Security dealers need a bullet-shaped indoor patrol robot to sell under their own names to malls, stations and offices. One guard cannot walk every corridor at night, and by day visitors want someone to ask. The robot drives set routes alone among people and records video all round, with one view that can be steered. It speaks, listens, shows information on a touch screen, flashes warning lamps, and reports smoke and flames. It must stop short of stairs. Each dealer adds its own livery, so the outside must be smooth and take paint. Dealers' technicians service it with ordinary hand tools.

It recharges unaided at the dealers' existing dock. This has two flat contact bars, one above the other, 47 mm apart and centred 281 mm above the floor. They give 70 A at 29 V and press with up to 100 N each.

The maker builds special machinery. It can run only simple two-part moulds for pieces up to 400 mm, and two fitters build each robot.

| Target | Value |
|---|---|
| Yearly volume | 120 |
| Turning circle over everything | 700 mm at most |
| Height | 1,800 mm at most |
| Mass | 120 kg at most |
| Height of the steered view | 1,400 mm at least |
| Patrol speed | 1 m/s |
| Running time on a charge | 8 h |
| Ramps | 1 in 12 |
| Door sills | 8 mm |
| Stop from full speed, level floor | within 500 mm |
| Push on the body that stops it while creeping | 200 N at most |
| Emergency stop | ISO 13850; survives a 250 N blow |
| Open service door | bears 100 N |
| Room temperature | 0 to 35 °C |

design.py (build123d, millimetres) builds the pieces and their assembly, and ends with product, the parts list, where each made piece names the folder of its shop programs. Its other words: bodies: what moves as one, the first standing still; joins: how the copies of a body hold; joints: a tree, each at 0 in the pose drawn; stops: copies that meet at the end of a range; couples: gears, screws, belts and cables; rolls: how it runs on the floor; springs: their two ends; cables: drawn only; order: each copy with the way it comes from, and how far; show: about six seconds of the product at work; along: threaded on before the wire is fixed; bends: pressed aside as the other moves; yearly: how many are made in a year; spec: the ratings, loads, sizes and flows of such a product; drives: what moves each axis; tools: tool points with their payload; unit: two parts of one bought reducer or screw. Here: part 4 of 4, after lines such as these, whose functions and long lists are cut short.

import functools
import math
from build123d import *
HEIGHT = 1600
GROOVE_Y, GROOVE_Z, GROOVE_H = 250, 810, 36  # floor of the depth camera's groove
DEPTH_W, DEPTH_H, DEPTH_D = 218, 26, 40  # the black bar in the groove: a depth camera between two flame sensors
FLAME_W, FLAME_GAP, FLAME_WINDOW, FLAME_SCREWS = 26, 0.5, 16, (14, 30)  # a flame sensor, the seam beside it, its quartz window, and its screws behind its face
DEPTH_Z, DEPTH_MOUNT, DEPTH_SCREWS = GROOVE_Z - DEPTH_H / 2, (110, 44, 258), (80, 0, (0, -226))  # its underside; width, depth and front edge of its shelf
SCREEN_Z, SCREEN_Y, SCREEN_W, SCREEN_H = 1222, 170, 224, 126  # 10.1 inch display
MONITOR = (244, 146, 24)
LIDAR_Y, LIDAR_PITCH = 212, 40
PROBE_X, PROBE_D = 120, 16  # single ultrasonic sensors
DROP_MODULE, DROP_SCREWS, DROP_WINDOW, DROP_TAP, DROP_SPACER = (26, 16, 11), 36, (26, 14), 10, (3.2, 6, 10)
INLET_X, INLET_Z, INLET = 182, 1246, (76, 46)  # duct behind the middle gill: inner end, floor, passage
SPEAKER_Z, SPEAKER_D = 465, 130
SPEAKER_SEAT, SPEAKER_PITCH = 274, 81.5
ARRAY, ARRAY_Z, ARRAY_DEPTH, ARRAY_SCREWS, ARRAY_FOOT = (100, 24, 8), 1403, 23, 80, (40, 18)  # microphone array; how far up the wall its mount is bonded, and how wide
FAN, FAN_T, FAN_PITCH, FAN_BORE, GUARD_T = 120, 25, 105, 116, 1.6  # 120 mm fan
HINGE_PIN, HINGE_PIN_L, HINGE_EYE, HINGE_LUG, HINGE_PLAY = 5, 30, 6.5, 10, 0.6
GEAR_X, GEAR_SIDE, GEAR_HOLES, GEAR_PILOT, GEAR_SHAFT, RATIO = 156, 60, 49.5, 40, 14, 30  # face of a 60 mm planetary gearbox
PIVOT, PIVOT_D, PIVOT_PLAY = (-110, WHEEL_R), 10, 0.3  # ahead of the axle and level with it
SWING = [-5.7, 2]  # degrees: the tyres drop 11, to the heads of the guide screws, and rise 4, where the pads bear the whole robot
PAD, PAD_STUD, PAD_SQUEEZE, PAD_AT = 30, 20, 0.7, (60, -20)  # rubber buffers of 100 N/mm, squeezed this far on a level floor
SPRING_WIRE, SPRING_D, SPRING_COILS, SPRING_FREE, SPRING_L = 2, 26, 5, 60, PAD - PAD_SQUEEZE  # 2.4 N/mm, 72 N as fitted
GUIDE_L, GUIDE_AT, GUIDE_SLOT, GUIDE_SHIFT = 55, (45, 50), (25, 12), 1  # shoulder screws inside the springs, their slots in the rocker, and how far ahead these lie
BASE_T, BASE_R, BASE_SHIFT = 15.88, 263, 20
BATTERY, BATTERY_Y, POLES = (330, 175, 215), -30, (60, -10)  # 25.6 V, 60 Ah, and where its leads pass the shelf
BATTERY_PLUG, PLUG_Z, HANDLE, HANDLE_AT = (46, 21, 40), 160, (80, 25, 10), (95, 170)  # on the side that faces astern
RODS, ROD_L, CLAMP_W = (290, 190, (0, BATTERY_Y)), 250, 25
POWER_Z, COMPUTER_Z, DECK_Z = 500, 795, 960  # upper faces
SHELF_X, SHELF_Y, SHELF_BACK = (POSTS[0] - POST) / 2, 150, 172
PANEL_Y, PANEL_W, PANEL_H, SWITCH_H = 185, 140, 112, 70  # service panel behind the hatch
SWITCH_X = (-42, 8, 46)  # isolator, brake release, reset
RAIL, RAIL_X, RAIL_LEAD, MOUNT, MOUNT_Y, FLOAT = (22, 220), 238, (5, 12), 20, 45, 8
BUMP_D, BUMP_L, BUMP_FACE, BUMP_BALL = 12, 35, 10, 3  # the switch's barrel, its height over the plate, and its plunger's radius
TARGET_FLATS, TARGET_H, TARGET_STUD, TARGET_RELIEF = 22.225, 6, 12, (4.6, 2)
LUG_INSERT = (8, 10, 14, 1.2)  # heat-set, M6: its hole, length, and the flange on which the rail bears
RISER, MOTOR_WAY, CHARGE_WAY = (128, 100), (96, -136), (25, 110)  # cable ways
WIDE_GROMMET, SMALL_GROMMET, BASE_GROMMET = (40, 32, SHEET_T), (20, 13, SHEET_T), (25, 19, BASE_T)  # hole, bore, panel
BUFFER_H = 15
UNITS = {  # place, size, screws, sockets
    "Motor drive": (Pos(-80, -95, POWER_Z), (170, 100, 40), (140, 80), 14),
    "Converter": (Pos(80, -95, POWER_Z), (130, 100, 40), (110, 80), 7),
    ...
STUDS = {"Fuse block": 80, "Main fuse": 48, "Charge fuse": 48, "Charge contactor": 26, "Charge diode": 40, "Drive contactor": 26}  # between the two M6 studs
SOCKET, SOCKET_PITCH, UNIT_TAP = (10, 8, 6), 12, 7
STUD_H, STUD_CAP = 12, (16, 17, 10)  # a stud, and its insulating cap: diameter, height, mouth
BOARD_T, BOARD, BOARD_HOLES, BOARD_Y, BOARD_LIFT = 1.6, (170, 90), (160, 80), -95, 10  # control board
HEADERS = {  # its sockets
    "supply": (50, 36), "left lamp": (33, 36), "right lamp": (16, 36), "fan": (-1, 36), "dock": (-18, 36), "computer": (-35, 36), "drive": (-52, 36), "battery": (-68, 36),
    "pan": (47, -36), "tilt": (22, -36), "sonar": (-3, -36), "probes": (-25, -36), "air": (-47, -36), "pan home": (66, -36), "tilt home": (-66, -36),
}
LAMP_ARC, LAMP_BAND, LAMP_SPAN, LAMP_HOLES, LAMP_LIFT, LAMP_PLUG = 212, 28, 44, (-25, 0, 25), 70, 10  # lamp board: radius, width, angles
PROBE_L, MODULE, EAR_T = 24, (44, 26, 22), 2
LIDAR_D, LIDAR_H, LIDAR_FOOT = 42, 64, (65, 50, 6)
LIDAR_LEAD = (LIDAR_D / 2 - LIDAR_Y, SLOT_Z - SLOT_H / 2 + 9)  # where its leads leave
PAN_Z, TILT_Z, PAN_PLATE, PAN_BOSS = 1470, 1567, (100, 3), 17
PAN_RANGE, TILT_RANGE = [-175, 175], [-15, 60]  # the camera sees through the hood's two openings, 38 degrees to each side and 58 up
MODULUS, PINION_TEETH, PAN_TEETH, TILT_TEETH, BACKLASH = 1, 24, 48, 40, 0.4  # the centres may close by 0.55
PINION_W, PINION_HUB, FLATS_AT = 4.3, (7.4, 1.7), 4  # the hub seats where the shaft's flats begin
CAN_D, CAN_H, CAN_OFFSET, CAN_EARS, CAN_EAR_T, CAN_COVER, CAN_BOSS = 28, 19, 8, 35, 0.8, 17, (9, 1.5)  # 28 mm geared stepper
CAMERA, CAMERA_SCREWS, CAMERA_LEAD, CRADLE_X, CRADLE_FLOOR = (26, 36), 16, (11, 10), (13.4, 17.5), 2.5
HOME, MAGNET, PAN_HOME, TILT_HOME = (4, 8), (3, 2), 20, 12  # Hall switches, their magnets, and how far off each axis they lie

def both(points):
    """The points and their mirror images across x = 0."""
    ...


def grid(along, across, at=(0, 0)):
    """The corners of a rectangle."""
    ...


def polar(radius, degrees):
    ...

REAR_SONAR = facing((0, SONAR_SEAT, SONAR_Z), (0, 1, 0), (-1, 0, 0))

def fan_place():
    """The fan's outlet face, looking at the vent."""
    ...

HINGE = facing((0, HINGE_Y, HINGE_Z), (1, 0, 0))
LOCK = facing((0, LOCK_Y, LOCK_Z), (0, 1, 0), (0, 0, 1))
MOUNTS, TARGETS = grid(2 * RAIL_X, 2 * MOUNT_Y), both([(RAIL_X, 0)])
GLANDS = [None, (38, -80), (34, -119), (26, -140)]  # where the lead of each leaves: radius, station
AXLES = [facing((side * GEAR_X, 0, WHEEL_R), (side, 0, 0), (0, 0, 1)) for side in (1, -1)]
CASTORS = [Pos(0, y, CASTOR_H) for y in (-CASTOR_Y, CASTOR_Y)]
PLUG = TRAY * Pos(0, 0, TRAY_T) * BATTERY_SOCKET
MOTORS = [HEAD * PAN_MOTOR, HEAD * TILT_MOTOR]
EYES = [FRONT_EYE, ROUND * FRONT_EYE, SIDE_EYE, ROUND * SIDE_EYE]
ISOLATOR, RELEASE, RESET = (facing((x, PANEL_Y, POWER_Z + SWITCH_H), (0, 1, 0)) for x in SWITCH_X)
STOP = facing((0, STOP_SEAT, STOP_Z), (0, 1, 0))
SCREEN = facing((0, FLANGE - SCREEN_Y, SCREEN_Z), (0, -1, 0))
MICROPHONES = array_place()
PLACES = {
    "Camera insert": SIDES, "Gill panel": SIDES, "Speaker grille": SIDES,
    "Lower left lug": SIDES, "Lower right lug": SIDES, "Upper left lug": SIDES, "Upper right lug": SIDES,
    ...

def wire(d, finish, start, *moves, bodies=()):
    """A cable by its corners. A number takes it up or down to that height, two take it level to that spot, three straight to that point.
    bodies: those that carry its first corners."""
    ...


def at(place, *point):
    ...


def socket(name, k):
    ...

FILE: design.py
def stud(name, side):
    return at(UNITS[name][0], side * STUDS[name] / 2, 0, UNITS[name][1][2] + STUD_H)


def header(name):
    return (HEADERS[name][0], BOARD_Y + HEADERS[name][1], DECK_Z + BOARD_LIFT + BOARD_T)


def into(point):
    """The last two moves: over a terminal, and down on it."""
    return point[:2], point[2]


def lane(side, k, middle=RISER, radius=10):
    """One of ten places in a riser's grommets. Power rises on the left (1), signals on the right (-1)."""
    x, y = polar(radius * bool(k), 40 * k)
    return (side * (middle[0] + x), middle[1] + y)


def past_shelves(way):
    """From a place in a base grommet up past the lidar's slot, and forward to where it clears the shelves."""
    return way, 350, (way[0], way[1] - MOTOR_WAY[1] - FORE, 440)


def motor_lead(side, stage, d, k, height, plug):
    """It leaves upward, runs forward under the rocker, and passes the base plate near the pivot."""
    gland = at(AXLES[side < 0], GLANDS[stage][0], 0, GLANDS[stage][1])
    return wire(d, BLACK, gland, 162 if stage == 1 else 159 - 4 * stage, *past_shelves(lane(side, k, MOTOR_WAY, 6.5)), height, *into(socket("Motor drive", plug)), bodies=["rocker"] * 2)


def drop_end(k, side, out=0):
    """Where a lead leaves the end of a drop sensor, beside its screw, or this much further out."""
    return at(PLACES["Drop sensor"][k], side * (DROP_MODULE[0] / 2 + out), 5, -DROP_MODULE[2] / 2 - 1.5)


def probe_lead(k, height, plug):
    """It leaves the tail of a probe along its axis, so that it passes the probe's hole and nut."""
    tail, out = (at(PLACES["Probe"][k], 0, 0, -PROBE_L - by) for by in (0, 12))
    return wire(3, GREY, tail, *([out, 350, (out[0], -FORE, 440)] if k < 2 else []), height, *into(socket("Sensor hub", plug)))


RED, BLACK, GREY, BLUE, YELLOW = "red plastic", "black rubber", "grey plastic", "blue plastic", "yellow plastic"
BACK = MODULE[2]
FORE = SHELF_Y + 15  # leads from the front of the base rise here, ahead of the shelves
BUMP_ENDS = [at(place, 0, 0, -BUMP_L) for place in PLACES["Bump sensor"]]

CABLES = [
    # 16 mm2: battery, main fuse, isolator, fuse block
    wire(8, RED, at(PLUG, 12, 0, BATTERY_PLUG[2]), 466, (-POLES[0], POLES[1]), 580, *into(stud("Main fuse", -1))),
    wire(8, RED, stud("Main fuse", 1), POWER_Z + SWITCH_H, at(ISOLATOR, -12, 0, -37 - STUD_H)),
    wire(8, RED, at(ISOLATOR, 12, 0, -37 - STUD_H), (SWITCH_X[0] + 12, 100), *into(stud("Fuse block", 1))),
    wire(8, BLACK, at(PLUG, -12, 0, BATTERY_PLUG[2]), 466, POLES, 582, *into(stud("Fuse block", -1))),
    # 16 mm2: the charging branch, which joins between main fuse and isolator
    wire(8, RED, at(PLACES["Cable lug"][0], 26, 0, 4.5), at(PLACES["Cable lug"][0], 53, 0, 4.5), (7, 165), (CHARGE_WAY[0] + 6, CHARGE_WAY[1], 450), 640, *into(stud("Charge contactor", 1))),
    wire(8, RED, stud("Charge contactor", -1), 610, *into(stud("Charge diode", 1))),
    wire(8, RED, stud("Charge diode", -1), 690, *into(stud("Charge fuse", -1))),
    wire(8, RED, stud("Charge fuse", 1), 612, *into(stud("Main fuse", 1))),
    wire(8, BLACK, at(PLACES["Cable lug"][1], 26, 0, 4.5), at(PLACES["Cable lug"][1], 53, 0, 4.5), (-7, 145), (CHARGE_WAY[0] - 6, CHARGE_WAY[1], 450), 660, *into(stud("Fuse block", -1))),
    # the charge contactor's coil, which the dock feeds: fuse, stop button, battery's enable contact, coil, control board
    wire(2, RED, stud("Charge contactor", 1), 582, *into(socket("Coil fuse", 4))),
    wire(3, YELLOW, at(STOP, -10, 0, -47), (-10, 193), 655, (62, 193), 700, (104, 150), 637, (102, -12), *into(socket("Coil fuse", 0))),
    wire(3, GREY, at(PLUG, 0, -4, BATTERY_PLUG[2]), 452, (CHARGE_WAY[0], CHARGE_WAY[1] - 10), 600, (42, 30), *into(socket("Coil fuse", 1))),
    wire(3, RED, socket("Coil fuse", 3), 590, *into(socket("Charge contactor", 0))),
    # drives
    wire(5, RED, socket("Fuse block", 2), 605, *into(stud("Drive contactor", 1))),
    wire(5, RED, stud("Drive contactor", -1), 600, *into(socket("Motor drive", 5))),
    wire(5, BLACK, stud("Fuse block", -1), 568, *into(socket("Motor drive", 7))),
    motor_lead(1, 1, 7, 0, 620, 12), motor_lead(1, 2, 4, 8, 630, 11), motor_lead(1, 3, 4, 5, 638, 10),
    motor_lead(-1, 1, 7, 0, 620, 1), motor_lead(-1, 2, 4, 8, 630, 0), motor_lead(-1, 3, 4, 5, 638, 2),
    # stop circuit
    wire(4, RED, socket("Fuse block", 1), 616, *into(socket("Safety relay", 2))),
    wire(5, YELLOW, at(STOP, 0, 0, -47), (0, 184), 670, (50, 184), 750, (155, 130), 640, *into(socket("Safety relay", 8))),
    wire(3, YELLOW, BUMP_ENDS[0], 320, (185, -21), 610, *into(socket("Safety relay", 10))),
    wire(3, YELLOW, BUMP_ENDS[1], 320, (-185, -21), 682, *into(socket("Safety relay", 1))),
    wire(3, YELLOW, BUMP_ENDS[2], 1016, (228, 55), lane(1, 1), 755, (162, 100), 665, *into(socket("Safety relay", 7))),
    wire(3, YELLOW, BUMP_ENDS[3], 1016, (-228, 55), (145, 55), lane(1, 8), 775, (165, 10), 690, *into(socket("Safety relay", 11))),
    wire(3, YELLOW, (2.5, *LIDAR_LEAD), (2.5, -135), (30, -135, 330), (30, -FORE, 440), 596, *into(socket("Safety relay", 9))),
    wire(3, YELLOW, socket("Charge contactor", 1), 600, (110, 76), (150, 76), *into(socket("Safety relay", 14))),
    wire(3, YELLOW, socket("Tilt switch", 0), 620, *into(socket("Safety relay", 13))),
    wire(4, YELLOW, at(RESET, 0, 0, -47), (SWITCH_X[2], 122), 628, (104, 84), *into(socket("Safety relay", 6))),
    wire(4, YELLOW, socket("Safety relay", 3), 650, *into(socket("Drive contactor", 0))),
    wire(3, YELLOW, socket("Safety relay", 4), 670, *into(socket("Drive contactor", 1))),
    wire(4, YELLOW, socket("Safety relay", 0), 606, (130, -85), (-50, -85), *into(socket("Motor drive", 9))),
    wire(3, RED, socket("Safety relay", 12), 660, *into(socket("Motor drive", 13))),
    # brake release
    wire(3, RED, socket("Fuse block", 3), 600, (SWITCH_X[1] - 6, 124), POWER_Z + SWITCH_H, at(RELEASE, -6, 0, -47)),
    wire(3, RED, at(RELEASE, 0, 0, -47), (SWITCH_X[1], 126), 624, *into(socket("Motor drive", 8))),
    wire(3, YELLOW, at(RELEASE, 6, 0, -47), (SWITCH_X[1] + 6, 124), 650, (50, 124), (100, 96), *into(socket("Safety relay", 5))),
    # drop sensors
    wire(3, YELLOW, drop_end(0, -1), drop_end(0, -1, 10), drop_end(1, 1, 10), drop_end(1, 1)),
    wire(3, YELLOW, drop_end(1, -1), drop_end(1, -1, 11), 360, (-75, -FORE, 440), 580, *into(socket("Motor drive", 4))),
    wire(3, YELLOW, drop_end(2, -1), drop_end(2, -1, 25), (80, 112), (-80, 112), drop_end(3, 1, 25), drop_end(3, 1)),
    wire(3, YELLOW, drop_end(3, -1), drop_end(3, -1, 22), (-153, 160), (-102, 60, 198), *past_shelves(lane(-1, 1, MOTOR_WAY, 6.5)), 596, *into(socket("Motor drive", 3))),
    # 12 V
    wire(6, RED, socket("Fuse block", 0), 595, *into(socket("Converter", 0))),
    wire(6, RED, socket("Converter", 1), 708, lane(1, 0), 895, *into(socket("Computer", 9))),
    wire(5, RED, socket("Converter", 2), 718, lane(1, 4), 1010, (90, -22), *into(header("supply"))),
    wire(5, RED, socket("Converter", 3), 727, lane(1, 5), SCREEN_Z - 35, (60, -100), at(SCREEN, 60, -35, -MONITOR[2] - SOCKET[2])),
    wire(4, RED, socket("Converter", 4), 736, lane(1, 3), 1020, *into(socket("Network switch", 7))),
    wire(4, RED, socket("Converter", 5), 744, lane(1, 6), 1030, *into(socket("Router", 0))),
    wire(4, RED, socket("Converter", 6), 752, lane(1, 2), 1050, (0, 50), (-95, 40), *into(socket("Amplifier", 0))),
    # control board
    *[wire(3, GREY, header(name), 1060, (side * 150, -45), *into(at(place, *polar(LAMP_ARC - 6, LAMP_PLUG), BOARD_T))) for name, side, place in zip(("left lamp", "right lamp"), (1, -1), PLACES["Lamp board"])],
    wire(4, GREY, at(fan_place(), 0, FAN / 2 * math.copysign(1, at(fan_place(), 0, -1, 0)[2] - fan_place().position.Z), -4), 1075, (-24, 170), 1120, (-24, 0), *into(header("fan"))),
    wire(3, GREY, socket("Coil fuse", 2), 760, lane(1, 7), 1070, (24, 45), (24, -25), *into(header("dock"))),
    wire(4, GREY, socket("Motor drive", 6), 768, lane(-1, 9), 1080, (-95, -25), *into(header("drive"))),
    wire(3, GREY, at(PLUG, 0, 4, BATTERY_PLUG[2]), 480, lane(-1, 3), 1068, (-102, 100), (-105, 0), *into(header("battery"))),
    wire(3, GREY, socket("Computer", 0), 905, lane(-1, 7), 1090, (-95, -25), *into(header("computer"))),
    wire(3, GREY, at(REAR_SONAR, 0, 0, -BACK), (0, 205), 700, (-45, 205), 915, lane(-1, 2), 1110, (-150, 110), (-150, 40), (-95, -25), *into(header("sonar"))),
    wire(3, GREY, socket("Air sensor", 0), INLET_Z + 40, (-160, 0), 1140, *into(header("air"))),
    wire(3, GREY, socket("Sensor hub", 3), 946, lane(-1, 6), 1100, (-95, -25), *into(header("probes"))),
    probe_lead(0, 845, 5), probe_lead(1, 878, 1), probe_lead(2, 845, 6), probe_lead(3, 870, 0),
    *[wire(3, GREY, at(place, 0, DEPTH_D, DEPTH_H / 2), at(place, 0, DEPTH_D + 25, DEPTH_H / 2), height, *into(socket("Sensor hub", plug))) for place, height, plug in zip(PLACES["Flame sensor"], (855, 886), (4, 2))],
    wire(4, GREY, at(MOTORS[0], 0, -CAN_OFFSET - CAN_COVER, -15), (-92, 0), 1130, (-80, -60), *into(header("pan"))),
    wire(4, GREY, at(MOTORS[1], 0, -CAN_OFFSET - CAN_COVER, -15), PAN_Z + 30, (2, 0, PAN_Z + 17), 1140, *into(header("tilt")), bodies=["yoke"] * 3),
    wire(3, GREY, at(PLACES["Home switch"][0], 0, 0, -HOME[1]), 1150, *into(header("pan home"))),
    wire(3, GREY, at(PLACES["Home switch"][1], 0, -HOME[0] / 2, 1.5 - HOME[1]), PAN_Z + 60, (-24, -20, PAN_Z + 24), (-2, -4), 1155, *into(header("tilt home")), bodies=["yoke"] * 4),
    # computer
    wire(6, BLACK, socket("Computer", 1), 912, lane(-1, 0), SCREEN_Z - 35, (-60, -100), at(SCREEN, -60, -35, -MONITOR[2] - SOCKET[2])),
    wire(5, BLACK, (20, DEPTH_D - GROOVE_Y, GROOVE_Z), (20, -170), 900, *into(socket("Computer", 7))),
    wire(4, BLACK, (-2, *LIDAR_LEAD), (-2, -135), (-30, -135, 330), (-55, -FORE, 440), 910, *into(socket("Computer", 6))),
    wire(4, BLACK, at(MICROPHONES, 0, 0, 0), at(MICROPHONES, 0, 0, -30), (-100, -60, 1320), (*lane(-1, 5), 1240), 920, *into(socket("Computer", 4))),
    wire(5, BLACK, socket("Hard disk", 0), 885, *into(socket("Computer", 8))),
    wire(5, BLUE, socket("Computer", 3), 930, lane(-1, 4), 1020, *into(socket("Network switch", 0))),
    wire(3, BLACK, socket("Computer", 2), 938, lane(-1, 8), 1025, *into(socket("Amplifier", 1))),
    # cameras, router and speakers
    wire(4, BLUE, at(EYES[0], 0, 0, -BACK), (12, -40), (12, 60), *into(socket("Network switch", 4))),
    wire(4, BLUE, at(EYES[1], 0, 0, -BACK), (0, 195), 1000, (-40, 195), 1060, *into(socket("Network switch", 2))),
    wire(4, BLUE, at(EYES[2], 0, 0, -BACK), (190, 0), *into(socket("Network switch", 5))),
    wire(4, BLUE, at(EYES[3], 0, 0, -BACK), (-190, 0), *into(socket("Network switch", 1))),
    wire(3, BLUE, (-CAMERA[0] / 2, CAMERA_LEAD[0], TILT_Z + CAMERA_LEAD[1]), (-29, CAMERA_LEAD[0]), (-29, 20, PAN_Z + 26), (-2, 4), 1160, *into(socket("Network switch", 3)), bodies=["camera"] * 2 + ["yoke"] * 2),
    wire(4, BLUE, socket("Router", 1), 1042, *into(socket("Network switch", 6))),
    wire(4, BLACK, socket("Amplifier", 3), 1125, (-20, -40), (20, 40), lane(1, 9), 740, (SPEAKER_SEAT - 25, 0), SPEAKER_Z + 30),
    wire(4, BLACK, socket("Amplifier", 2), 1035, lane(-1, 1), 740, (25 - SPEAKER_SEAT, 0), SPEAKER_Z + 30),
]


# ---------------------------------------------------------------- The product
def copies(name, *numbers):
    return [f"{name}-{k}" for k in numbers or range(1, len(PLACES.get(name, [0])) + 1)]


def share(side, *names):
    """The first (0) or the second (1) half of each name's copies."""
    return [copy for name in names for copy in copies(name)[side * len(PLACES[name]) // 2:(side + 1) * len(PLACES[name]) // 2]]


def unit(bought, material, finish, grams, **words):
    return {"bought": bought, "material": material, "finish": finish, "grams": grams, **words}


def threads(d, pitch, spots, start, end, male=False):
    return [{"male": male, "d": d, "pitch": pitch, "from": [x, y, start], "to": [x, y, end]} for x, y in spots]


def cased(name, bought, finish, grams):
    return unit(bought, "aluminium and electronics", finish, grams, threads=threads(4, 0.7, sorted(set(grid(*UNITS[name][2]))), 0, UNIT_TAP))


def panel_switch(name, bought, grams):
    return {f"{name} body": unit(bought, "pa6", "black plastic", 14, threads=threads(22, 1.5, AXIS, -0.5, -13, True)),
            f"{name} nut": unit(bought, "pa6", "grey plastic", 4, threads=threads(22, 1.5, AXIS, 0, 6)), f"{name} contacts": unit(bought, "pa6", "grey plastic", grams)}


def put(names, way, travel=60):
    return [{"put": [name if name[-1].isdigit() or name[0] == "@" else name + "-1" for name in ([names] if isinstance(names, str) else names)], "from": [round(v, 4) for v in way], "travel": travel}]


def fit(name, *numbers, travel=40, sense=1):
    """Puts these copies, or all, along their own z axes; those that come the same way go in one step."""
    ways = {}
    for copy in copies(name, *numbers):
        ways.setdefault(tuple(round(sense * v, 4) + 0.0 for v in Plane(PLACES[name][int(copy.split("-")[-1]) - 1]).z_dir), []).append(copy)
    return [step for way, names in ways.items() for step in put(names, way, travel)]


def group(name, way, travel, *steps):
    first, *rest = sum(steps, [])
    return [{"group": name, "steps": [{"put": first["put"]}, *rest]}, *put("@" + name, way, travel)]


AXIS = [(0, 0)]
ABOVE, BELOW, AHEAD, ASTERN, LEFT, RIGHT = (0, 0, 1), (0, 0, -1), (0, -1, 0), (0, 1, 0), (1, 0, 0), (-1, 0, 0)
WHITE, DARK, STEEL, ALUMINIUM = "white paint", "black paint", "mild steel S235", "aluminium 5052-H32"
GEARMOTOR = "planetary gearbox 30:1, 60 mm, keyed 14 mm bore, with 70 mm brushless motor 24 V 200 W 3000 rpm, spring brake 1 N m and encoder 1024 lines"
CASTOR = "swivel castor, top plate 124 x 90, 150 x 48 polyurethane with thread guards, 200 kg"
SHIELDED_BEARING = "ball bearing 6804-2Z, 20 x 32 x 7, with two steel shields that do not rub"
STEPPER = "stepper motor 28BYJ-48, 12 V 1.5 W, geared 1:64, 0.034 N m"
STOP_BUTTON = "emergency stop button 22 mm, 58 mm head, twist release, 3 NC"
PUSH_BUTTON = "push button 22 mm, momentary, raised, 1 NO"
ISOLATOR_SWITCH = "battery isolator switch 48 V 100 A, 22 mm panel hole, quarter turn, with insulating stud caps"
SELECTOR = "rotary knob switch for a 22 mm panel hole, quarter turn, maintained, 1 NO + 1 NC, 24 V 4 A"
PACK = "lithium iron phosphate battery 25.6 V 60 Ah, 100 A, steel case with handles, with protection board, thermistors, charge-enable contact, RS-485 and a keyed touch-safe plug"
CAM_LOCK = "key lock with a 30 mm cam, barrel M16 x 16 with two flats"
FAN_UNIT = "fan 120 mm, 25 deep, 12 V 3.6 W, 135 m3/h"
PROBE = "ultrasonic sensor M16 x 1, 12 V 0.3 W, range 2 m, RS-485"
STANDARD = {  # the metric screws that have neither lock nut nor spring washer carry a locking patch to DIN 267-27; they are listed plain
    "ISO4762 M3x6": ["Board screw", "Zoom camera screw"], "ISO4762 M3x8": ["Lidar screw"], "ISO4762 M3x10": ["Yoke screw"], "ISO4762 M3x20": ["Rear drop screw"],
    "ISO4762 M4x8": ["Power unit screw", "Computer screw", "Deck unit screw", "Lamp screw", "Array screw", "Depth camera screw", "Flame sensor screw", "Inlet screw"], "ISO4762 M5x25": ["Housing screw"],
    "ISO4762 M6x10": ["Rail screw"], "ISO4762 M6x16": ["Electrode screw", "Lug screw", "Dock screw"], "ISO4762 M6x45": ["Shelf screw"],
    "ISO4762 M8x16": ["Bracket screw"], "ISO4762 M8x20": ["Hub screw", "Deck screw"],
    "ISO4762 M8x35": ["Post screw", "Hanger screw"], "ISO4762 M8x45": ["Front castor screw", "Rear castor screw"],
    "TAPPING 2.9x9.5": ["Camera screw", "Sonar screw", "Front drop screw"], "TAPPING 3.5x9.5": ["Monitor screw", "Speaker screw", "Stepper screw"],
    "TAPPING 3.5x13": ["Cleat screw", "Cap screw", "Hood screw", "Holder screw"], "TAPPING 3.5x38": ["Fan screw"],
    "ISO10511 M4": ["Buffer nut"], "ISO4032 M6": ["Tray nut"], "ISO7040 M6": ["Clamp nut", "Mount nut"], "CLINCH M6": ["Clinch nut"],
    "INSERT M4x6": ["Cover insert"], f"ROD M6x{ROD_L}": ["Tie rod"], f"ISO2338 {HINGE_PIN}x{HINGE_PIN_L}": ["Hinge pin"],
    "MAGNET 3x2": ["Home magnet"],
    "BEARING 6204": ["Axle bearing inner ring", "Axle bearing outer ring"],
}
LUGS = ["Lower left lug", "Lower right lug", "Upper left lug", "Upper right lug"]
MADE = [
    ("ABS", WHITE, ["Front shell", "Rear shell", "Rear cover"]), ("ABS", "white plastic", ["Cover ledge"]),
    ("ABS", WHITE, ["Screen bezel", "Lidar pocket", "Gill panel", "Speaker grille"]), ("PA12", WHITE, ["Hatch", "Hood", "Nose cap"]),
    ("PA12", "#dcdcdc paint", ["Camera insert"]), ("PA12", "yellow paint", ["Stop collar"]), ("PA12", DARK, ["Sonar mount"]), ("PC-ABS V0", "black plastic", ["Electrode holder"]),
    ("PA12", "dark grey plastic", ["Fan duct", "Inlet duct", "Hatch frame", *LUGS, "Nose cleat", "Depth mount", "Array mount", "Drop mount", "Pan housing", "Yoke", "Cradle", "Pinion"]),
    ("brass C360", "brass", ["Electrode", "Terminal bush"]),
    ("acrylic", "#35b8c8 plastic", ["Left lens", "Right lens", "Left rear lens", "Right rear lens"]),  # tinted and translucent
    ("PC", "#15171a plastic", ["Dome"]),  # smoked: it looks black, and the camera sees through it
    (STEEL, DARK, ["Drive bracket", "Rocker", "Hanger", "Castor block", "Battery tray", "Battery clamp", "Dock bracket"]), (STEEL, "zinc steel", ["End washer", "Shell rail"]),
    ("spring steel", "steel", ["Rocker spring"]),
    ("free-cutting steel 11SMnPb30", "blackened steel", ["Bearing housing"]), ("free-cutting steel 11SMnPb30", "steel", ["Inner spacer", "Outer spacer"]), ("steel C45", "steel", ["Axle"]),
    ("aluminium 6061-T6", "aluminium", ["Hub", "Pan spindle"]), ("phenolic laminate", "brown plastic", ["Trunnion"]), ("aluminium 6063-T6", "aluminium", ["Post"]),
    (ALUMINIUM, "aluminium", ["Power shelf", "Computer shelf", "Deck"]), ("rubber NR", "black rubber", ["Tyre"]), ("FR4", "green plastic", ["Control board", "Lamp board"]),
]
IN_FRONT_SHELL = ["Screen bezel-1", "Camera insert-1", *copies("Gill panel"), *copies("Speaker grille"), "Left lens-1", "Right lens-1", "Depth mount-1"]
IN_REAR_SHELL = ["Cover ledge-1", "Nose cleat-1", "Left rear lens-1", "Right rear lens-1"]
IN_COVER = ["Hatch frame-1", "Sonar mount-1", "Stop collar-1", "Camera insert-2", "Fan duct-1"]
ON_ROCKER = ["Drive bracket", "Bracket screw", "Pivot bush", "Gear case", "Motor stator", "Brake", "Encoder", "Bearing housing", "Housing screw",
             "Axle bearing outer ring", "Outer spacer", "Bore circlip", "Rocker pad"]
ON_AXLE = ["Gear carrier", "Axle", "Gear key", "Hub key", "Axle bearing inner ring", "Inner spacer", "Hub", "Tyre", "End washer", "Hub screw"]
SNAPPED = [  # circlips are sprung into their grooves with pliers, grommets are buttoned into their holes, and only the contact blocks and the plug have a barb
    *zip(copies("Bore circlip"), copies("Bearing housing")), ("Spindle circlip-1", "Pan spindle-1"), ("Battery plug-1", "Battery-1"),
    *zip(copies("Base grommet"), ["Base plate-1"] * 2), *zip(copies("Small grommet"), ["Power shelf-1"] * 2),
    *zip(copies("Wide grommet"), ["Power shelf-1"] * 3 + ["Computer shelf-1"] * 2 + ["Deck-1"] * 2),
    *[(f"{switch} contacts-1", f"{switch} body-1") for switch in ("Stop button", "Reset button", "Brake release", "Isolator")],
]
HANDS = ["left", "right"]
PAN_AT, TILT_AT = [0, 0, PAN_Z], [0, 0, TILT_Z]


def drive_steps(side):
    n, a, b, out = side + 1, 2 * side + 1, 2 * side + 2, (LEFT, RIGHT)[side]
    inward = [-v for v in out]

    def bearing(k):
        return put([f"Axle bearing inner ring-{k}", f"Axle bearing outer ring-{k}"], out, 80)

    axle = group(f"{HANDS[side]} axle", out, 90, fit("Axle", n), bearing(a), fit("Inner spacer", a, travel=70), fit("Outer spacer", n, travel=70), bearing(b), fit("Gear key", n))
    return [*group(f"{HANDS[side]} drive", BELOW, 60, fit("Drive bracket", n), fit("Pivot bush", n), fit("Bearing housing", n), axle, fit("Bore circlip", n, travel=50),
                   put(share(side, "Gear case", "Gear carrier", "Motor stator", "Motor rotor", "Brake", "Encoder"), inward), fit("Housing screw", *range(4 * side + 1, 4 * side + 5))),
            *fit("Bracket screw", *range(4 * side + 1, 4 * side + 5))]


def wheel_steps(side):
    n = side + 1
    return [*fit("Inner spacer", 2 * n), *fit("Hub key", n), *group(f"{HANDS[side]} wheel", (LEFT, RIGHT)[side], 90, fit("Hub", n), fit("Tyre", n, travel=70)), *fit("End washer", n), *fit("Hub screw", n)]


def rail_steps(level):
    """Mounts, targets, and the two rails with their bump sensors, on the base plate (0) or the deck (1)."""
    two, four = (2 * level + 1, 2 * level + 2), range(4 * level + 1, 4 * level + 5)
    rails = [step for n in two for step in group(f"rail {n}", ABOVE, 40, fit("Shell rail", n), fit("Bump sensor", n, sense=-1), fit("Bump sensor nut", 2 * n - 1, 2 * n))]
    return [*fit("Shell mount", *four), *fit("Bump target", *two), *fit("Mount nut") * level, *rails, *fit("Rail screw", *four)]


def post_steps(*numbers):
    return fit("Shelf washer", *numbers) + fit("Shelf screw", *numbers, travel=60)


def castor(n):
    return [f"Castor {part}-{n}" for part in ("plate", "fork", "wheel")]


def switch_steps(name, *more):
    return put([f"{name} body", *more], ASTERN) + put(f"{name} nut", AHEAD, 20) + put(f"{name} contacts", AHEAD, 20)


TILT_STEPPER = [{"group": "tilt stepper", "steps": [{"put": ["Stepper-2", "Stepper shaft-2"]}, *fit("Pinion", 2)]}, {"put": ["@tilt stepper"], "path": [[-PINION_HUB[1], 0, 0], [0, 0, 90]]}]
# Each pan bearing is pressed on by its inner ring, with the spindle's flange on the anvil: the upper one on the bench, the lower one once the spindle stands in the housing.
SPINDLE = [*group("spindle", ABOVE, 60, put("Pan spindle", ABOVE), put(["Pan bearing inner ring-1", "Pan bearing outer ring-1"], BELOW)),
           *put(["Pan bearing inner ring-2", "Pan bearing outer ring-2"], BELOW), *put("Spindle circlip", BELOW, 10)]
NOSE = group("nose", ASTERN, 200, put("Nose cap", ABOVE), put("Dome", ABOVE), put("Hood", ABOVE, 80), fit("Hood screw"),
             group("head", BELOW, 130, put("Pan housing", ABOVE), fit("Home switch", 1), SPINDLE, put(["Stepper-1", "Stepper shaft-1"], BELOW), fit("Stepper screw", 1, 2), fit("Pinion", 1),
                   group("yoke", ABOVE, 60, put("Yoke", ABOVE), fit("Home magnet", 1, sense=-1), fit("Home switch", 2, sense=-1)), fit("Yoke screw"), TILT_STEPPER, fit("Stepper screw", 3, 4), fit("Tilt bush", travel=8),
                   group("camera", ABOVE, 50, put("Cradle", ABOVE), fit("Home magnet", 2, sense=-1), put("Zoom camera", ABOVE), fit("Zoom camera screw")), fit("Trunnion", travel=20)),
             fit("Cap screw"))

ORDER = [
    {"put": ["Base plate-1"]}, *fit("Base grommet"), *fit("Probe", 3, 4), *fit("Probe nut", 3, 4), *fit("Drop spacer"), *fit("Drop sensor", 3, 4), *fit("Rear drop screw"),
    *fit("Castor block", sense=-1), *put(castor(1), BELOW), *fit("Front castor screw", travel=50), *put(castor(2), BELOW), *fit("Rear castor screw", travel=50),
    *group("rocker", BELOW, 60, put("Rocker", ABOVE), drive_steps(0), drive_steps(1), fit("Rocker pad"), fit("Rocker spring"), put(copies("Hanger"), AHEAD, 100), fit("Pivot screw")),
    *fit("Hanger screw"), *fit("Guide screw", travel=75), *rail_steps(0),
    *put("Battery tray", ABOVE), *fit("Tie rod"), *fit("Tray nut", travel=260), *put("Battery", ABOVE, 260), *fit("Battery clamp"), *fit("Clamp nut"),

    *group("dock", ABOVE, 40, put("Electrode holder", ASTERN), fit("Electrode"), fit("Terminal washer"), fit("Terminal bush"), fit("Cable lug"), fit("Electrode washer"), fit("Electrode screw"),
           put(copies("Dock bracket"), AHEAD), fit("Holder screw")), *fit("Dock screw"),
    *group("tower", ABOVE, 280, fit("Post", 1, 2),
           group("power shelf", LEFT, 60, put("Power shelf", ABOVE), fit("Clinch nut", 1, 2, 3, 4), fit("Wide grommet", 1, 2, 3), fit("Small grommet"),
                 switch_steps("Isolator", "Isolator knob"), switch_steps("Brake release", "Brake release knob"), switch_steps("Reset button", "Reset button cap"),
                 put(["Motor drive", "Converter", "Fuse block", "Main fuse", "Charge fuse", "Coil fuse", "Tilt switch", "Charge diode", "Safety relay", *copies("Contactor")], ABOVE), fit("Power unit screw")), post_steps(1, 2),
           group("computer shelf", LEFT, 60, put("Computer shelf", ABOVE), fit("Clinch nut", 5, 6, 7, 8), fit("Wide grommet", 4, 5), put(["Computer", "Sensor hub"], ABOVE), fit("Computer screw"),
                 group("disk", ABOVE, 40, put("Hard disk", ABOVE), fit("Disk buffer", sense=-1)), fit("Buffer nut")), post_steps(5, 6),
           put(copies("Post", 3, 4), LEFT), post_steps(3, 4, 7, 8)),
    *fit("Post screw"), *wheel_steps(0), *wheel_steps(1),
    *group("deck", ABOVE, 60, put("Deck", ABOVE), fit("Wide grommet", 6, 7), rail_steps(1), put(["Network switch", "Router", "Amplifier"], ABOVE), fit("Deck unit screw"),
           fit("Board standoff"), fit("Board screw", *range(1, 7)), put("Control board", ABOVE), fit("Board screw", *range(7, 13)),
           fit("Lamp standoff"), fit("Lamp screw", *range(1, 7)), fit("Lamp board"), fit("Lamp screw", *range(7, 13))),
    *fit("Deck screw"), {"put": ["Battery plug-1"], "path": [[0, 0, 25], [0, 200, 0]]},
    *group("front shell", AHEAD, 520, put("Front shell", AHEAD),
           group("lidar pocket", ASTERN, 300, put("Lidar pocket", ASTERN), put("Lidar", AHEAD, 90), fit("Lidar screw"), fit("Probe", 1, 2, travel=90), fit("Probe nut", 1, 2),
                 put("Drop mount", ASTERN), fit("Drop sensor", 1, 2, sense=-1), fit("Front drop screw")),
           put(IN_FRONT_SHELL, ASTERN, 300), put(LUGS, ASTERN, 150), fit("Lug insert", 1, 2), put(["Depth camera", *copies("Flame sensor")], ASTERN), fit("Depth camera screw"), fit("Flame sensor screw"),
           group("microphones", ASTERN, 200, put("Array mount", ASTERN), put("Microphone array", Plane(MICROPHONES).z_dir), fit("Array screw")), put("Monitor", ASTERN), fit("Monitor screw"),
           fit("Fixed camera", 1, 3, 4, sense=-1), fit("Camera screw", 1, 2, 5, 6, 7, 8), fit("Speaker", sense=-1), fit("Speaker screw"),
           group("air sensor", LEFT, 60, put("Inlet duct", LEFT), put("Air sensor", LEFT), fit("Inlet screw")), NOSE),
    *fit("Lug washer", 1, 2), *fit("Lug screw", 1, 2),
    *group("rear shell", ASTERN, 400, put("Rear shell", ASTERN), put(IN_REAR_SHELL, AHEAD, 300), fit("Cover insert"), put([f"{name}-2" for name in LUGS], AHEAD, 150), fit("Lug insert", 3, 4)),
    *fit("Lug washer", 3, 4), *fit("Lug screw", 3, 4), {"put": copies("Cleat screw"), "path": [[0, 0, -250], [0, 300, 0]]},
    *group("rear cover", ASTERN, 150, put("Rear cover", ASTERN), put("Hatch", AHEAD, 120), put(IN_COVER, AHEAD, 120), fit("Hinge pin", travel=HINGE_PIN_L + 0.3, sense=-1),
           put(["Lock barrel", "Lock plug"], ASTERN), put("Lock nut", AHEAD), put("Lock cam", AHEAD), switch_steps("Stop button", "Stop button head"),
           put("Rear sonar", AHEAD), fit("Sonar screw"), fit("Fixed camera", 2, sense=-1), fit("Camera screw", 3, 4), put(["Fan frame", "Fan rotor"], -Plane(fan_place()).z_dir),
           put("Fan guard", -Plane(fan_place()).z_dir), fit("Fan screw", travel=45)),
    *fit("Cover screw"),
]


def hinge(name, on, moves, point, axis, **words):
    return {"name": name, "type": "hinge", "on": on, "moves": moves, "at": [round(v, 3) for v in point], "axis": [round(v, 5) for v in axis], **words}


product = {
    "name": "Bullet-shaped indoor patrol robot",
    "yearly": 120,
    "pieces": {
        **{name: {"folder": name.lower().replace(" ", "_"), "material": material, "finish": finish} for material, finish, names in MADE for name in names},
        "Base plate": {"folder": "base_plate", "material": STEEL, "finish": DARK, "threads": threads(6, 1, [*grid(*RODS), *MOUNTS, *TARGETS], BASE_T, 0)},
        "Bump target": {"folder": "bump_target", "material": "free-cutting steel 11SMnPb30", "finish": "zinc steel", "threads": threads(6, 1, AXIS, -TARGET_RELIEF[1], -TARGET_STUD, True)},
        **{name: {"bought": bought} for bought, names in STANDARD.items() for name in names},
        "Cover screw": {"bought": "ISO10642 M4x12", "finish": "blackened steel"},
        "Gear case": unit(GEARMOTOR, "steel", "blackened steel", 950, threads=threads(5, 0.8, grid(GEAR_HOLES, GEAR_HOLES), 0, -14)),
        "Gear carrier": unit(GEARMOTOR, "steel", "steel", 270), "Motor stator": unit(GEARMOTOR, "steel and copper", "black paint", 1100), "Motor rotor": unit(GEARMOTOR, "steel", "steel", 280),
        "Brake": unit(GEARMOTOR, "steel and copper", "zinc steel", 420), "Encoder": unit(GEARMOTOR, "pa6", "black plastic", 40),
        "Gear key": unit("parallel key DIN6885 A 5 x 5 x 20, steel C45", "steel C45", "bright steel", 3.7),
        "Hub key": unit("parallel key DIN6885 A 6 x 6 x 14, steel C45", "steel C45", "bright steel", 3.6),
        "Bore circlip": unit("bore circlip DIN 472 47 x 1.75, groove 49.5 x 1.85", "spring steel", "blackened spring steel", 6.5),
        "Pan bearing inner ring": unit(SHIELDED_BEARING, "steel", "bright steel", 7), "Pan bearing outer ring": unit(SHIELDED_BEARING, "steel", "bright steel", 11),
        "Spindle circlip": unit("shaft circlip DIN 471 20 x 1.2, groove 19 x 1.3", "spring steel", "blackened spring steel", 1.3),
        "Castor plate": unit(CASTOR, "steel", "black paint", 520), "Castor fork": unit(CASTOR, "steel", "black paint", 800), "Castor wheel": unit(CASTOR, "rubber", "dark grey plastic", 850),
        "Pivot screw": unit("shoulder screw 10 x 10, M8, ISO 7379, 12.9", "alloy steel 12.9", "blackened steel", 20.4, threads=threads(8, 1.25, AXIS, -2.8, -13, True)),
        "Guide screw": unit(f"shoulder screw 10 x {GUIDE_L}, M8, ISO 7379, 12.9", "alloy steel 12.9", "blackened steel", 48, threads=threads(8, 1.25, AXIS, -2.8, -13, True)),
        "Rocker pad": unit("rubber stop buffer 30 x 30, one stud M8 x 20, 100 N/mm", "rubber", "black rubber", 40, threads=threads(8, 1.25, AXIS, 0, -PAD_STUD, True)),  # its steel foot is drawn in one with the rubber
        "Lug insert": unit("flanged heat-set insert M6 x 10, knurled, for a hole of 8, flange 14 x 1.2, brass", "brass", "brass", 3.1, threads=threads(6, 1, AXIS, 0, -LUG_INSERT[1] - LUG_INSERT[3])),
        "Drop spacer": unit("aluminium round spacer M3 x 10, plain, outside 6", "aluminium", "aluminium", 0.55),
        "Terminal washer": unit("wave spring washer 10 x 16 x 0.2, for 10 mm shaft, 30 N", "spring steel", "bright steel", 0.187, flexible=True),
        "Pivot bush": unit("flanged plain bush 10 x 12 x 7, flange 18, plastic", "filled pa6 with solid lubricant", "dark grey plastic", 0.56),
        "Tilt bush": unit("flanged plain bush 6 x 8 x 4, flange 12, plastic", "filled pa6 with solid lubricant", "dark grey plastic", 0.2),
        "Shell mount": unit("rubber buffer mount 20 x 20 M6, stud 18 mm and tapped hole, 5 N/mm in shear", "rubber", "black rubber", 20,  # its steel ends are drawn in one with the rubber, and its give has no joint
                            threads=threads(6, 1, AXIS, 0, -18, True) + threads(6, 1, AXIS, MOUNT, MOUNT - 6)),
        **{name: unit("heavy washer DIN 7349 M6, 6.4 x 17 x 3", "mild steel", "zinc steel", 4.6) for name in ("Lug washer", "Shelf washer")},
        **{name: unit(f"rubber grommet for a {hole} mm hole, {hole} x {bore}, {t:.0f} mm panel", "rubber", "black rubber", grams)
           for name, (hole, bore, t), grams in (("Base grommet", BASE_GROMMET, 5), ("Wide grommet", WIDE_GROMMET, 5), ("Small grommet", SMALL_GROMMET, 2.2))},
        "Disk buffer": unit("rubber buffer mount 15 x 15 M4, studs 10 and 6 mm", "rubber", "black rubber", 8, threads=threads(4, 0.7, AXIS, 0, -10, True) + threads(4, 0.7, AXIS, BUFFER_H, BUFFER_H + 6, True)),
        "Board standoff": unit("hexagon standoff M3 x 10, female-female, 5.5 across flats, brass", "brass", "brass", 1.8, threads=threads(3, 0.5, AXIS, 0, 5) + threads(3, 0.5, AXIS, BOARD_LIFT, 5)),
        "Lamp standoff": unit("hexagon standoff M4 x 70, female-female, 7 across flats, brass", "brass", "brass", 20, threads=threads(4, 0.7, AXIS, 0, 10) + threads(4, 0.7, AXIS, LAMP_LIFT, LAMP_LIFT - 10)),
        "Electrode washer": unit("spring lock washer M6, DIN 127 B, 6.1 x 11.8 x 1.6", "spring steel", "zinc steel", 0.8),
        "Cable lug": unit("tubular cable lug 16 mm2, M6, tinned copper", "copper", "tin", 7),
        "Battery": unit(PACK, "steel", "dark grey paint", 17000), "Battery plug": unit(PACK, "pc and copper", "red plastic", 90),
        "Motor drive": cased("Motor drive", "two-channel brushless motor drive 18 to 36 V, 2 x 20 A, with separate logic supply 6 W, inrush limiter, safe torque off, direction inhibits, brake outputs with release input, encoder inputs and repeaters, and RS-485", "black paint", 680),
        "Converter": cased("Converter", "DC-DC converter, 18 to 36 V in, 12 V out, 240 W, common negative, six fused outputs", "aluminium", 700),
        "Fuse block": cased("Fuse block", "blade fuse block 32 V 100 A, four ways with negative busbar, fuses 40, 15, 2 and 2 A, with insulating stud caps", "black plastic", 200),
        "Main fuse": cased("Main fuse", "bolted fuse 32 V 100 A in its holder, with insulating stud caps", "black plastic", 110),
        "Charge fuse": cased("Charge fuse", "bolted fuse 32 V 90 A in its holder, with insulating stud caps", "black plastic", 110),
        "Coil fuse": cased("Coil fuse", "terminal block, five plug-in ways, with a fuse 32 V 1 A", "grey plastic", 45),
        "Tilt switch": cased("Tilt switch", "safety tilt switch, trips at 1.5 degrees nose down, two-channel output, 24 V 0.5 W", "yellow plastic", 60),
        "Safety relay": cased("Safety relay", "configurable safety relay 12 to 30 V DC, 4 W, ten two-channel inputs, speed and direction monitor for two encoders, two outputs, contactor feedback and monitored reset", "yellow plastic", 380),
        "Contactor": cased("Drive contactor", "sealed DC contactor 100 A with mirror contact, coil 9 to 36 V 2 W, with insulating stud caps", "black plastic", 230),
        "Charge diode": cased("Charge diode", "ideal diode module 60 V 100 A, 1 mohm, with insulating stud caps", "aluminium", 120),
        "Computer": cased("Computer", "fanless computer 12 V 65 W, four cores, 16 GB, 128 GB solid-state drive", "dark grey paint", 2600),
        "Sensor hub": cased("Sensor hub", "RS-485 hub, six ports that feed their sensors, 12 V 0.3 W", "grey plastic", 70),
        "Hard disk": cased("Hard disk", "hard disk 4 TB, 3.5 inch, in its carrier, 12 V 8 W", "steel", 750),
        "Network switch": cased("Network switch", "network switch, seven ports that feed their cameras, 12 V 25 W", "dark grey paint", 300),
        "Router": cased("Router", "Wi-Fi and 4G router with two aerials, 12 V 6 W", "black paint", 280),
        "Amplifier": cased("Amplifier", "audio amplifier 12 V, 2 x 15 W", "black paint", 250),
        "Air sensor": cased("Air sensor", "air sensor for temperature, humidity, dust and smoke, 12 V 1 W, RS-485", "grey plastic", 50),
        "Flame sensor": unit("ultraviolet flame sensor with a quartz window, 120 degree view, 12 V 0.3 W, RS-485", "abs", "black plastic", 30, threads=threads(4, 0.7, [(0, y) for y in FLAME_SCREWS], 0, UNIT_TAP)),
        **panel_switch("Isolator", ISOLATOR_SWITCH, 120), "Isolator knob": unit(ISOLATOR_SWITCH, "pa6", "red plastic", 12),
        **panel_switch("Brake release", SELECTOR, 28), "Brake release knob": unit(SELECTOR, "pa6", "black plastic", 9),
        **panel_switch("Reset button", PUSH_BUTTON, 19), "Reset button cap": unit(PUSH_BUTTON, "pa6", "blue plastic", 2),
        **panel_switch("Stop button", STOP_BUTTON, 37), "Stop button head": unit(STOP_BUTTON, "pa6", "red plastic", 25),
        "Bump sensor": unit("limit switch M12 x 1, 35 long, ball plunger, 4 mm stroke, opens at 1.5 mm, 2 NC with positive opening, 24 V 1 A", "brass", "nickel", 22, threads=threads(BUMP_D, 1, AXIS, 0, -BUMP_L, True)),
        "Bump sensor nut": unit("thin brass nut M12 x 1", "brass", "nickel", 4.5, threads=threads(BUMP_D, 1, AXIS, 0, 4)),
        "Drop sensor": unit("multi-zone time-of-flight distance sensor, 30 degree fan, range 2 m, 60 readings a second, switching output, 24 V 0.5 W", "abs", "black plastic", 8),
        "Home switch": unit("Hall switch in a 4 mm barrel, 5 V 0.03 W, open collector, three-core lead", "pa6", "black plastic", 0.3),
        "Lock barrel": unit(CAM_LOCK, "zinc die-cast", "chrome", 11.6, threads=threads(16, 1, AXIS, 0, -16, True)),
        "Lock plug": unit(CAM_LOCK, "zinc die-cast", "chrome", 10), "Lock cam": unit(CAM_LOCK, "zinc steel", "zinc steel", 7),
        "Lock nut": unit(CAM_LOCK, "zinc steel", "zinc steel", 2.2, threads=threads(16, 1, AXIS, 0, 2.5)),
        "Fan frame": unit(FAN_UNIT, "pbt, glass-filled", "black plastic", 101), "Fan rotor": unit(FAN_UNIT, "pbt, glass-filled", "dark grey plastic", 70),
        "Fan guard": unit("wire finger guard for a 120 mm fan", "steel", "chrome", 30),
        "Monitor": unit("open-frame touch monitor 10.1 inch, 1920 x 1080, 12 V 8 W", "steel and glass", "#23272b plastic", 900),
        "Fixed camera": unit("network night camera 1080p with infrared lamp, 12 V 3 W", "abs", "black plastic", 60),
        "Zoom camera": unit("network zoom camera block 1080p, 12 V 3 W", "abs", "black plastic", 45, threads=threads(3, 0.5, both([(CAMERA_SCREWS / 2, 0)]), -CAMERA[0] / 2, 4.5 - CAMERA[0] / 2)),
        "Depth camera": unit("depth camera, USB, 5 V 2.5 W", "abs", "black plastic", 300, threads=threads(4, 0.7, both([(DEPTH_SCREWS[0] / 2, GROOVE_Y + DEPTH_SCREWS[2][1])]), 0, UNIT_TAP)),
        "Lidar": unit("scanning lidar, range 10 m, 40 scans a second, with warning and protective fields on two-channel switching outputs, USB, 24 V 3 W", "pc", "black plastic", 130, threads=threads(3, 0.5, grid(LIDAR_PITCH, LIDAR_PITCH), 0, LIDAR_FOOT[2])),
        "Rear sonar": unit("twin ultrasonic sensor, 12 V 0.3 W, range 4 m, RS-485", "abs", "grey plastic", 30),
        "Probe": unit(PROBE, "abs", "white plastic", 12, threads=threads(PROBE_D, 1, AXIS, 0, -PROBE_L, True)),
        "Probe nut": unit("thin plastic nut M16 x 1", "pa6", "black plastic", 1, threads=threads(PROBE_D, 1, AXIS, 0, 4)),
        "Microphone array": unit("six-microphone array with noise reduction, USB, 5 V 1 W", "abs", "black plastic", 25, threads=threads(4, 0.7, both([(ARRAY_SCREWS / 2, 0)]), 0, UNIT_TAP - 1)),
        "Speaker": unit("loudspeaker 102 mm square, 4 ohm, 15 W", "steel and ferrite", "black paint", 270),
        "Stepper": unit(STEPPER, "zinc steel", "zinc steel", 39), "Stepper shaft": unit(STEPPER, "steel", "steel", 2),
    },
    "bodies": {
        "frame": ["Base plate-1"],
        **{f"{hand} wheel": share(side, *ON_AXLE) for side, hand in enumerate(HANDS)},
        **{f"{hand} rotor": share(side, "Motor rotor") for side, hand in enumerate(HANDS)},
        "front fork": ["Castor fork-1"], "front castor": ["Castor wheel-1"], "rear fork": ["Castor fork-2"], "rear castor": ["Castor wheel-2"],
        "rocker": ["Rocker-1", *[copy for name in ON_ROCKER for copy in copies(name)]],
        "yoke": ["Yoke-1", "Pan spindle-1", "Spindle circlip-1", *copies("Pan bearing inner ring"), *copies("Yoke screw"), *copies("Tilt bush"), *share(1, "Stepper", "Stepper screw"), "Home magnet-1", "Home switch-2"],
        "camera": ["Cradle-1", "Zoom camera-1", *copies("Trunnion"), *copies("Zoom camera screw"), "Home magnet-2"],
        "pan pinion": share(0, "Stepper shaft", "Pinion"), "tilt pinion": share(1, "Stepper shaft", "Pinion"),
        "hatch": ["Hatch-1", "Lock barrel-1", "Lock nut-1"], "lock plug": ["Lock plug-1", "Lock cam-1"], "stop head": ["Stop button head-1"], "reset cap": ["Reset button cap-1"],
        "isolator knob": ["Isolator knob-1"], "release knob": ["Brake release knob-1"], "fan rotor": ["Fan rotor-1"],
    },
    "joins": [
        *[[name, "Front shell-1", "glue"] for name in IN_FRONT_SHELL + ["Lidar pocket-1", "Array mount-1", "Nose cap-1"] + [f"{lug}-1" for lug in LUGS]],
        *[[name, "Rear shell-1", "glue"] for name in IN_REAR_SHELL + [f"{lug}-2" for lug in LUGS]],
        *[[name, "Rear cover-1", "glue"] for name in IN_COVER],
        ["Drop mount-1", "Lidar pocket-1", "glue"], ["Inlet duct-1", "Gill panel-2", "glue"],
        # the knurled brass inserts are melted into their holes with a hot iron, and are drawn at the size of the hole
        *[[name, "Cover ledge-1", "press"] for name in copies("Cover insert")],
        *[[name, lug, "press"] for name, lug in zip(copies("Lug insert"), [f"Lower {hand} lug-{k}" for hand, k in (("right", 1), ("left", 1), ("left", 2), ("right", 2))])],
        *[[name, "Hatch frame-1", "glue"] for name in copies("Hinge pin")],
        *[[name, f"Axle-{k // 2 + 1}", "press"] for k, name in enumerate(copies("Axle bearing inner ring"))],
        *[[f"Tyre-{k}", f"Hub-{k}", "glue"] for k in (1, 2)],
        *[[f"Pivot bush-{k}", f"Drive bracket-{k}", "press"] for k in (1, 2)],  # bushes come oversize, and are drawn as pressed in
        *[[name, shelf_, "press"] for side, shelf_ in enumerate(("Power shelf-1", "Computer shelf-1")) for name in share(side, "Clinch nut")],
        *[[name, holder, "snap"] for name, holder in SNAPPED],
        ["Dome-1", "Nose cap-1", "glue"],
        ["Home switch-1", "Pan housing-1", "glue"], ["Home magnet-1", "Yoke-1", "glue"], ["Home switch-2", "Yoke-1", "glue"], ["Home magnet-2", "Cradle-1", "glue"],
        *[[name, "Pan housing-1", "glue"] for name in copies("Pan bearing outer ring")],
        *[[name, "Pan spindle-1", "press"] for name in copies("Pan bearing inner ring")],
        *[[f"Pinion-{k}", f"Stepper shaft-{k}", "glue"] for k in (1, 2)],
        *[[name, "Yoke-1", "press"] for name in copies("Tilt bush")],
        *[[name, "Cradle-1", "glue"] for name in copies("Trunnion")],
    ],
    "joints": [
        hinge("suspension", "frame", "rocker", (0, *PIVOT), LEFT, range=SWING, holds_by="load"),
        *[hinge(f"{hand} {part}", "rocker", f"{hand} {part}", axle.position, LEFT) for hand, axle in zip(HANDS, AXLES) for part in ("wheel", "rotor")],
        *[hinge(f"{end} swivel", "frame", f"{end} fork", place.position, ABOVE) for end, place in zip(("front", "rear"), CASTORS)],
        *[hinge(f"{end} castor", f"{end} fork", f"{end} castor", place.position, LEFT) for end, place in zip(("front", "rear"), PLACES["Castor wheel"])],
        hinge("pan", "frame", "yoke", PAN_AT, ABOVE, range=PAN_RANGE),
        hinge("tilt", "yoke", "camera", TILT_AT, RIGHT, range=TILT_RANGE),
        hinge("pan pinion", "frame", "pan pinion", MOTORS[0].position, ABOVE),
        hinge("tilt pinion", "yoke", "tilt pinion", MOTORS[1].position, RIGHT),
        hinge("lock", "hatch", "lock plug", LOCK.position, ASTERN, range=[0, 90], holds_by=["Lock plug-1", "Lock barrel-1"]),
        hinge("hatch", "frame", "hatch", HINGE.position, RIGHT, range=[0, 90], after={"lock": 90}, holds_by="hand"),
        hinge("isolator", "frame", "isolator knob", ISOLATOR.position, ASTERN, range=[0, 90], holds_by=["Isolator knob-1", "Isolator body-1"]),
        hinge("brake release", "frame", "release knob", RELEASE.position, ASTERN, range=[0, 90], holds_by=["Brake release knob-1", "Brake release body-1"]),
        # return springs, the knobs' detents and the stop button's latch lie inside these units; the twist that frees the latch has no joint
        {"name": "stop button", "type": "slide", "on": "frame", "moves": "stop head", "at": list(STOP.position), "axis": list(AHEAD), "range": [0, 5]},
        {"name": "reset button", "type": "slide", "on": "frame", "moves": "reset cap", "at": list(RESET.position), "axis": list(AHEAD), "range": [0, 5]},
        hinge("fan", "frame", "fan rotor", fan_place().position, Plane(fan_place()).z_dir),
    ],
    "stops": [
        {"joint": "suspension", "at": SWING[0], "between": ["Rocker-1", "Guide screw-1"]}, {"joint": "suspension", "at": SWING[1], "between": ["Rocker pad-1", "Base plate-1"]},
        {"joint": "hatch", "at": 0, "between": ["Hatch-1", "Hatch frame-1"]}, {"joint": "hatch", "at": 90, "between": ["Hatch-1", "Rear cover-1"]},
    ],
    "springs": [{"copy": name, "from": ["rocker", list(place.position)], "to": ["frame", list(at(place, 0, 0, SPRING_L))]} for name, place in zip(copies("Rocker spring"), PLACES["Rocker spring"])],
    "bends": [[name, "Base plate-1"] for name in copies("Rocker pad")],
    "couples": [
        *[{"follows": f"{hand} rotor", "drive": f"{hand} wheel", "ratio": RATIO, "between": share(side, "Motor rotor", "Gear carrier"), "unit": True} for side, hand in enumerate(HANDS)],
        {"follows": "pan pinion", "drive": "pan", "ratio": -PAN_TEETH / PINION_TEETH, "between": ["Pinion-1", "Yoke-1"]},
        {"follows": "tilt pinion", "drive": "tilt", "ratio": -TILT_TEETH / PINION_TEETH, "between": ["Pinion-2", "Cradle-1"]},
    ],
    "rolls": {"along": list(AHEAD), "wheels": [["left wheel", "Tyre-1"], ["right wheel", "Tyre-2"], ["front castor", "Castor wheel-1"], ["rear castor", "Castor wheel-2"]]},
    # The drive's current limits the wheels' torque, in reverse to 9 N m, and its ramp the start to 0.5 m/s2 and, unless there is an obstacle, the slowing to 0.2 m/s2 above 0.8 m/s. It runs at 1 m/s only ahead, while the lidar's fields are free, and just below 0.8 m/s down a ramp; otherwise it creeps at 0.05 m/s.
    # A stepper gives 0.034 N m slowly and 0.02 at 10 rpm. Its count is set anew whenever a magnet passes its Hall switch, and every preset is approached from the same side.
    "drives": [
        *[{"joint": f"{hand} wheel", "by": share(side, "Motor stator", "Motor rotor"), "rated": 10, "peak": 25, "speed": 573, "brake": True} for side, hand in enumerate(HANDS)],
        {"joint": "pan", "by": share(0, "Stepper", "Stepper shaft"), "rated": 0.036, "peak": 0.06, "speed": 30},
        {"joint": "tilt", "by": share(1, "Stepper", "Stepper shaft"), "rated": 0.03, "peak": 0.05, "speed": 36},
    ],
    "tools": [{"on": "Zoom camera-1", "at": [0, -CAMERA[1] / 2, TILT_Z], "payload_kg": 0}],
    # 25.6 V: battery (60 Ah, 100 A) - its plug - main fuse 100 A - isolator - fuse block, in 16 mm2.
    # Charging, 29 V, 70 A: electrodes - charge contactor - diode - charge fuse 90 A - the main fuse's outer stud, on the battery's side of the isolator. So the isolator makes the
    #   fuse block and all behind it dead on the dock too, and the battery still charges. Off the dock, contactor and diode each keep the electrodes dead. Every stud has an insulating cap.
    # The dock feeds the charge contactor's coil (70 mA), so a flat battery charges: coil fuse 1 A - the stop button's third NC contact - the battery's charge-enable contact, which opens on a
    #   hot, cold or full cell - coil - a MOSFET of the control board - the common negative. That MOSFET conducts unless the board turns it off, as it does on smoke or flame and before the
    #   robot leaves. The contactor's mirror contact tells the safety relay, which holds the drives off until it has opened: the electrodes meet and part without current.
    # Drives, 40 A fuse, 6 mm2: drive contactor - motor drive (2 x 20 A behind its inrush limiter; a motor takes 6 A rated, 16 A peak). Each motor has a lead of 3 x 1.5 mm2 with its Hall wires,
    #   each brake (24 V, 0.4 A) one from the drive's brake output, each encoder one to the drive's input. Either front drop sensor opens its forward inhibit, either rear one its reverse inhibit.
    # Stop circuit, 2 A fuse: the stop button (2 NC), the four bump sensors (2 NC each), the lidar's field outputs, the tilt switch, both encoders (repeated by the drive), the brake release's NC contact and the
    #   reset button go to the safety relay, which also feeds the lidar and the tilt switch. One output feeds the drive contactor's coil, the other the drive's safe torque off; either alone stops the motors and
    #   closes the brakes. A welded contactor holds its mirror contact open, and the relay then refuses to reset. Only stop button and brake release latch it until the reset button is pressed.
    #   The drive's logic (0.4 A) has its own lead from the relay's supply, so encoders, drop sensors and RS-485 stay live through every stop; motors and brake outputs lie behind the contactor.
    # The relay watches the wheels' speed, and stops the robot above 0.8 m/s while the tilt switch finds it going down a ramp; the computer slows it before that. The lidar's warning field, 1 m ahead, slows the robot; its protective field, 0.5 m ahead and wider than the robot, stops it from 1 m/s in 0.36 m.
    #   With that field broken, in reverse and turning on the spot, the relay allows 0.05 m/s. The bumper is for that speed: the robot then has 0.13 J, and the mounts take 0.6 J or more before
    #   the shell meets the frame. After a bump the relay lets the robot creep back the way it came, and frees it when the shell has sprung back.
    # Brake release, 2 A fuse: its NO contact feeds both brakes through the drive's release input, past the contactor, so that the stopped robot can be pushed.
    # 12 V, 20 A, from the converter (15 A fuse): computer 5.4 A, monitor 0.7 A, switch with five cameras 2.1 A, router 0.5 A, amplifier 3 A, control board 1.4 A.
    # Control board: its own 5 V; eleven MOSFETs switch the pan and tilt steppers (0.12 A each), both lamp boards (0.14 A each) and the fan (0.3 A), and it reads both Hall switches and the dock's
    #   voltage; its RS-485 line reaches the motor drive, the battery's protection board, the rear sonar, the air sensor and the sensor hub, and a USB serial lead the computer.
    #   Its supply has a JST VH plug, the dock's and the computer's leads JST PH plugs of two and three poles, and the rest JST XH: no lead fits a socket where it would do harm.
    # Sensor hub: one lead to each of the four probes and the two flame sensors. These look ahead along the route, and all round when the robot turns on the spot at each waypoint.
    # Computer: USB to the lidar, and with 5 V to depth camera and microphones; video and touch to the monitor; SATA to the disk; audio to the amplifier and its two speakers; network to the switch.
    # Thin leads have two cores or more and carry their own return, but each is drawn as one cord, without its keyed plug and the ties that hold it to the posts
    "cables": CABLES,
    # Service: the hatch gives isolator, brake release and reset; the rear cover the battery's plug, the fuses, the shelves and the cleat's screws. The robot docks at 15 % of its charge, which
    #   leaves the brake release its supply. The rear shell carries no lead: with it off, the dock brackets unscrewed, the plug pulled and the rear tie rods out, the battery slides astern by its handles.
    "order": ORDER,
    "show": [
        {"move": {"roll": 500}, "seconds": 2},
        {"move": {"pan": -30, "tilt": -15}, "seconds": 1},
        {"light": True, "seconds": 0.5},
        {"move": {"pan": 30, "tilt": 25}, "seconds": 2},
        {"move": {"pan": 0, "tilt": 0, "roll": 400}, "seconds": 1},
    ],
    "spec": {
        "size": [600, 550, HEIGHT], "grams": 105000,
        "volts": 25.6, "watts": 190, "run_hours": 8,
        "loads": [{"joint": "hatch", "newtons": 100}, {"joint": "stop button", "newtons": 250}, {"on": "Electrode-1", "newtons": 100, "way": list(AHEAD)},
                  *[{"joint": f"{hand} wheel", "newton_metres": 30} for hand in HANDS]],  # a hand, a blow on the stop button, the dock's contacts, the brakes
    },
}
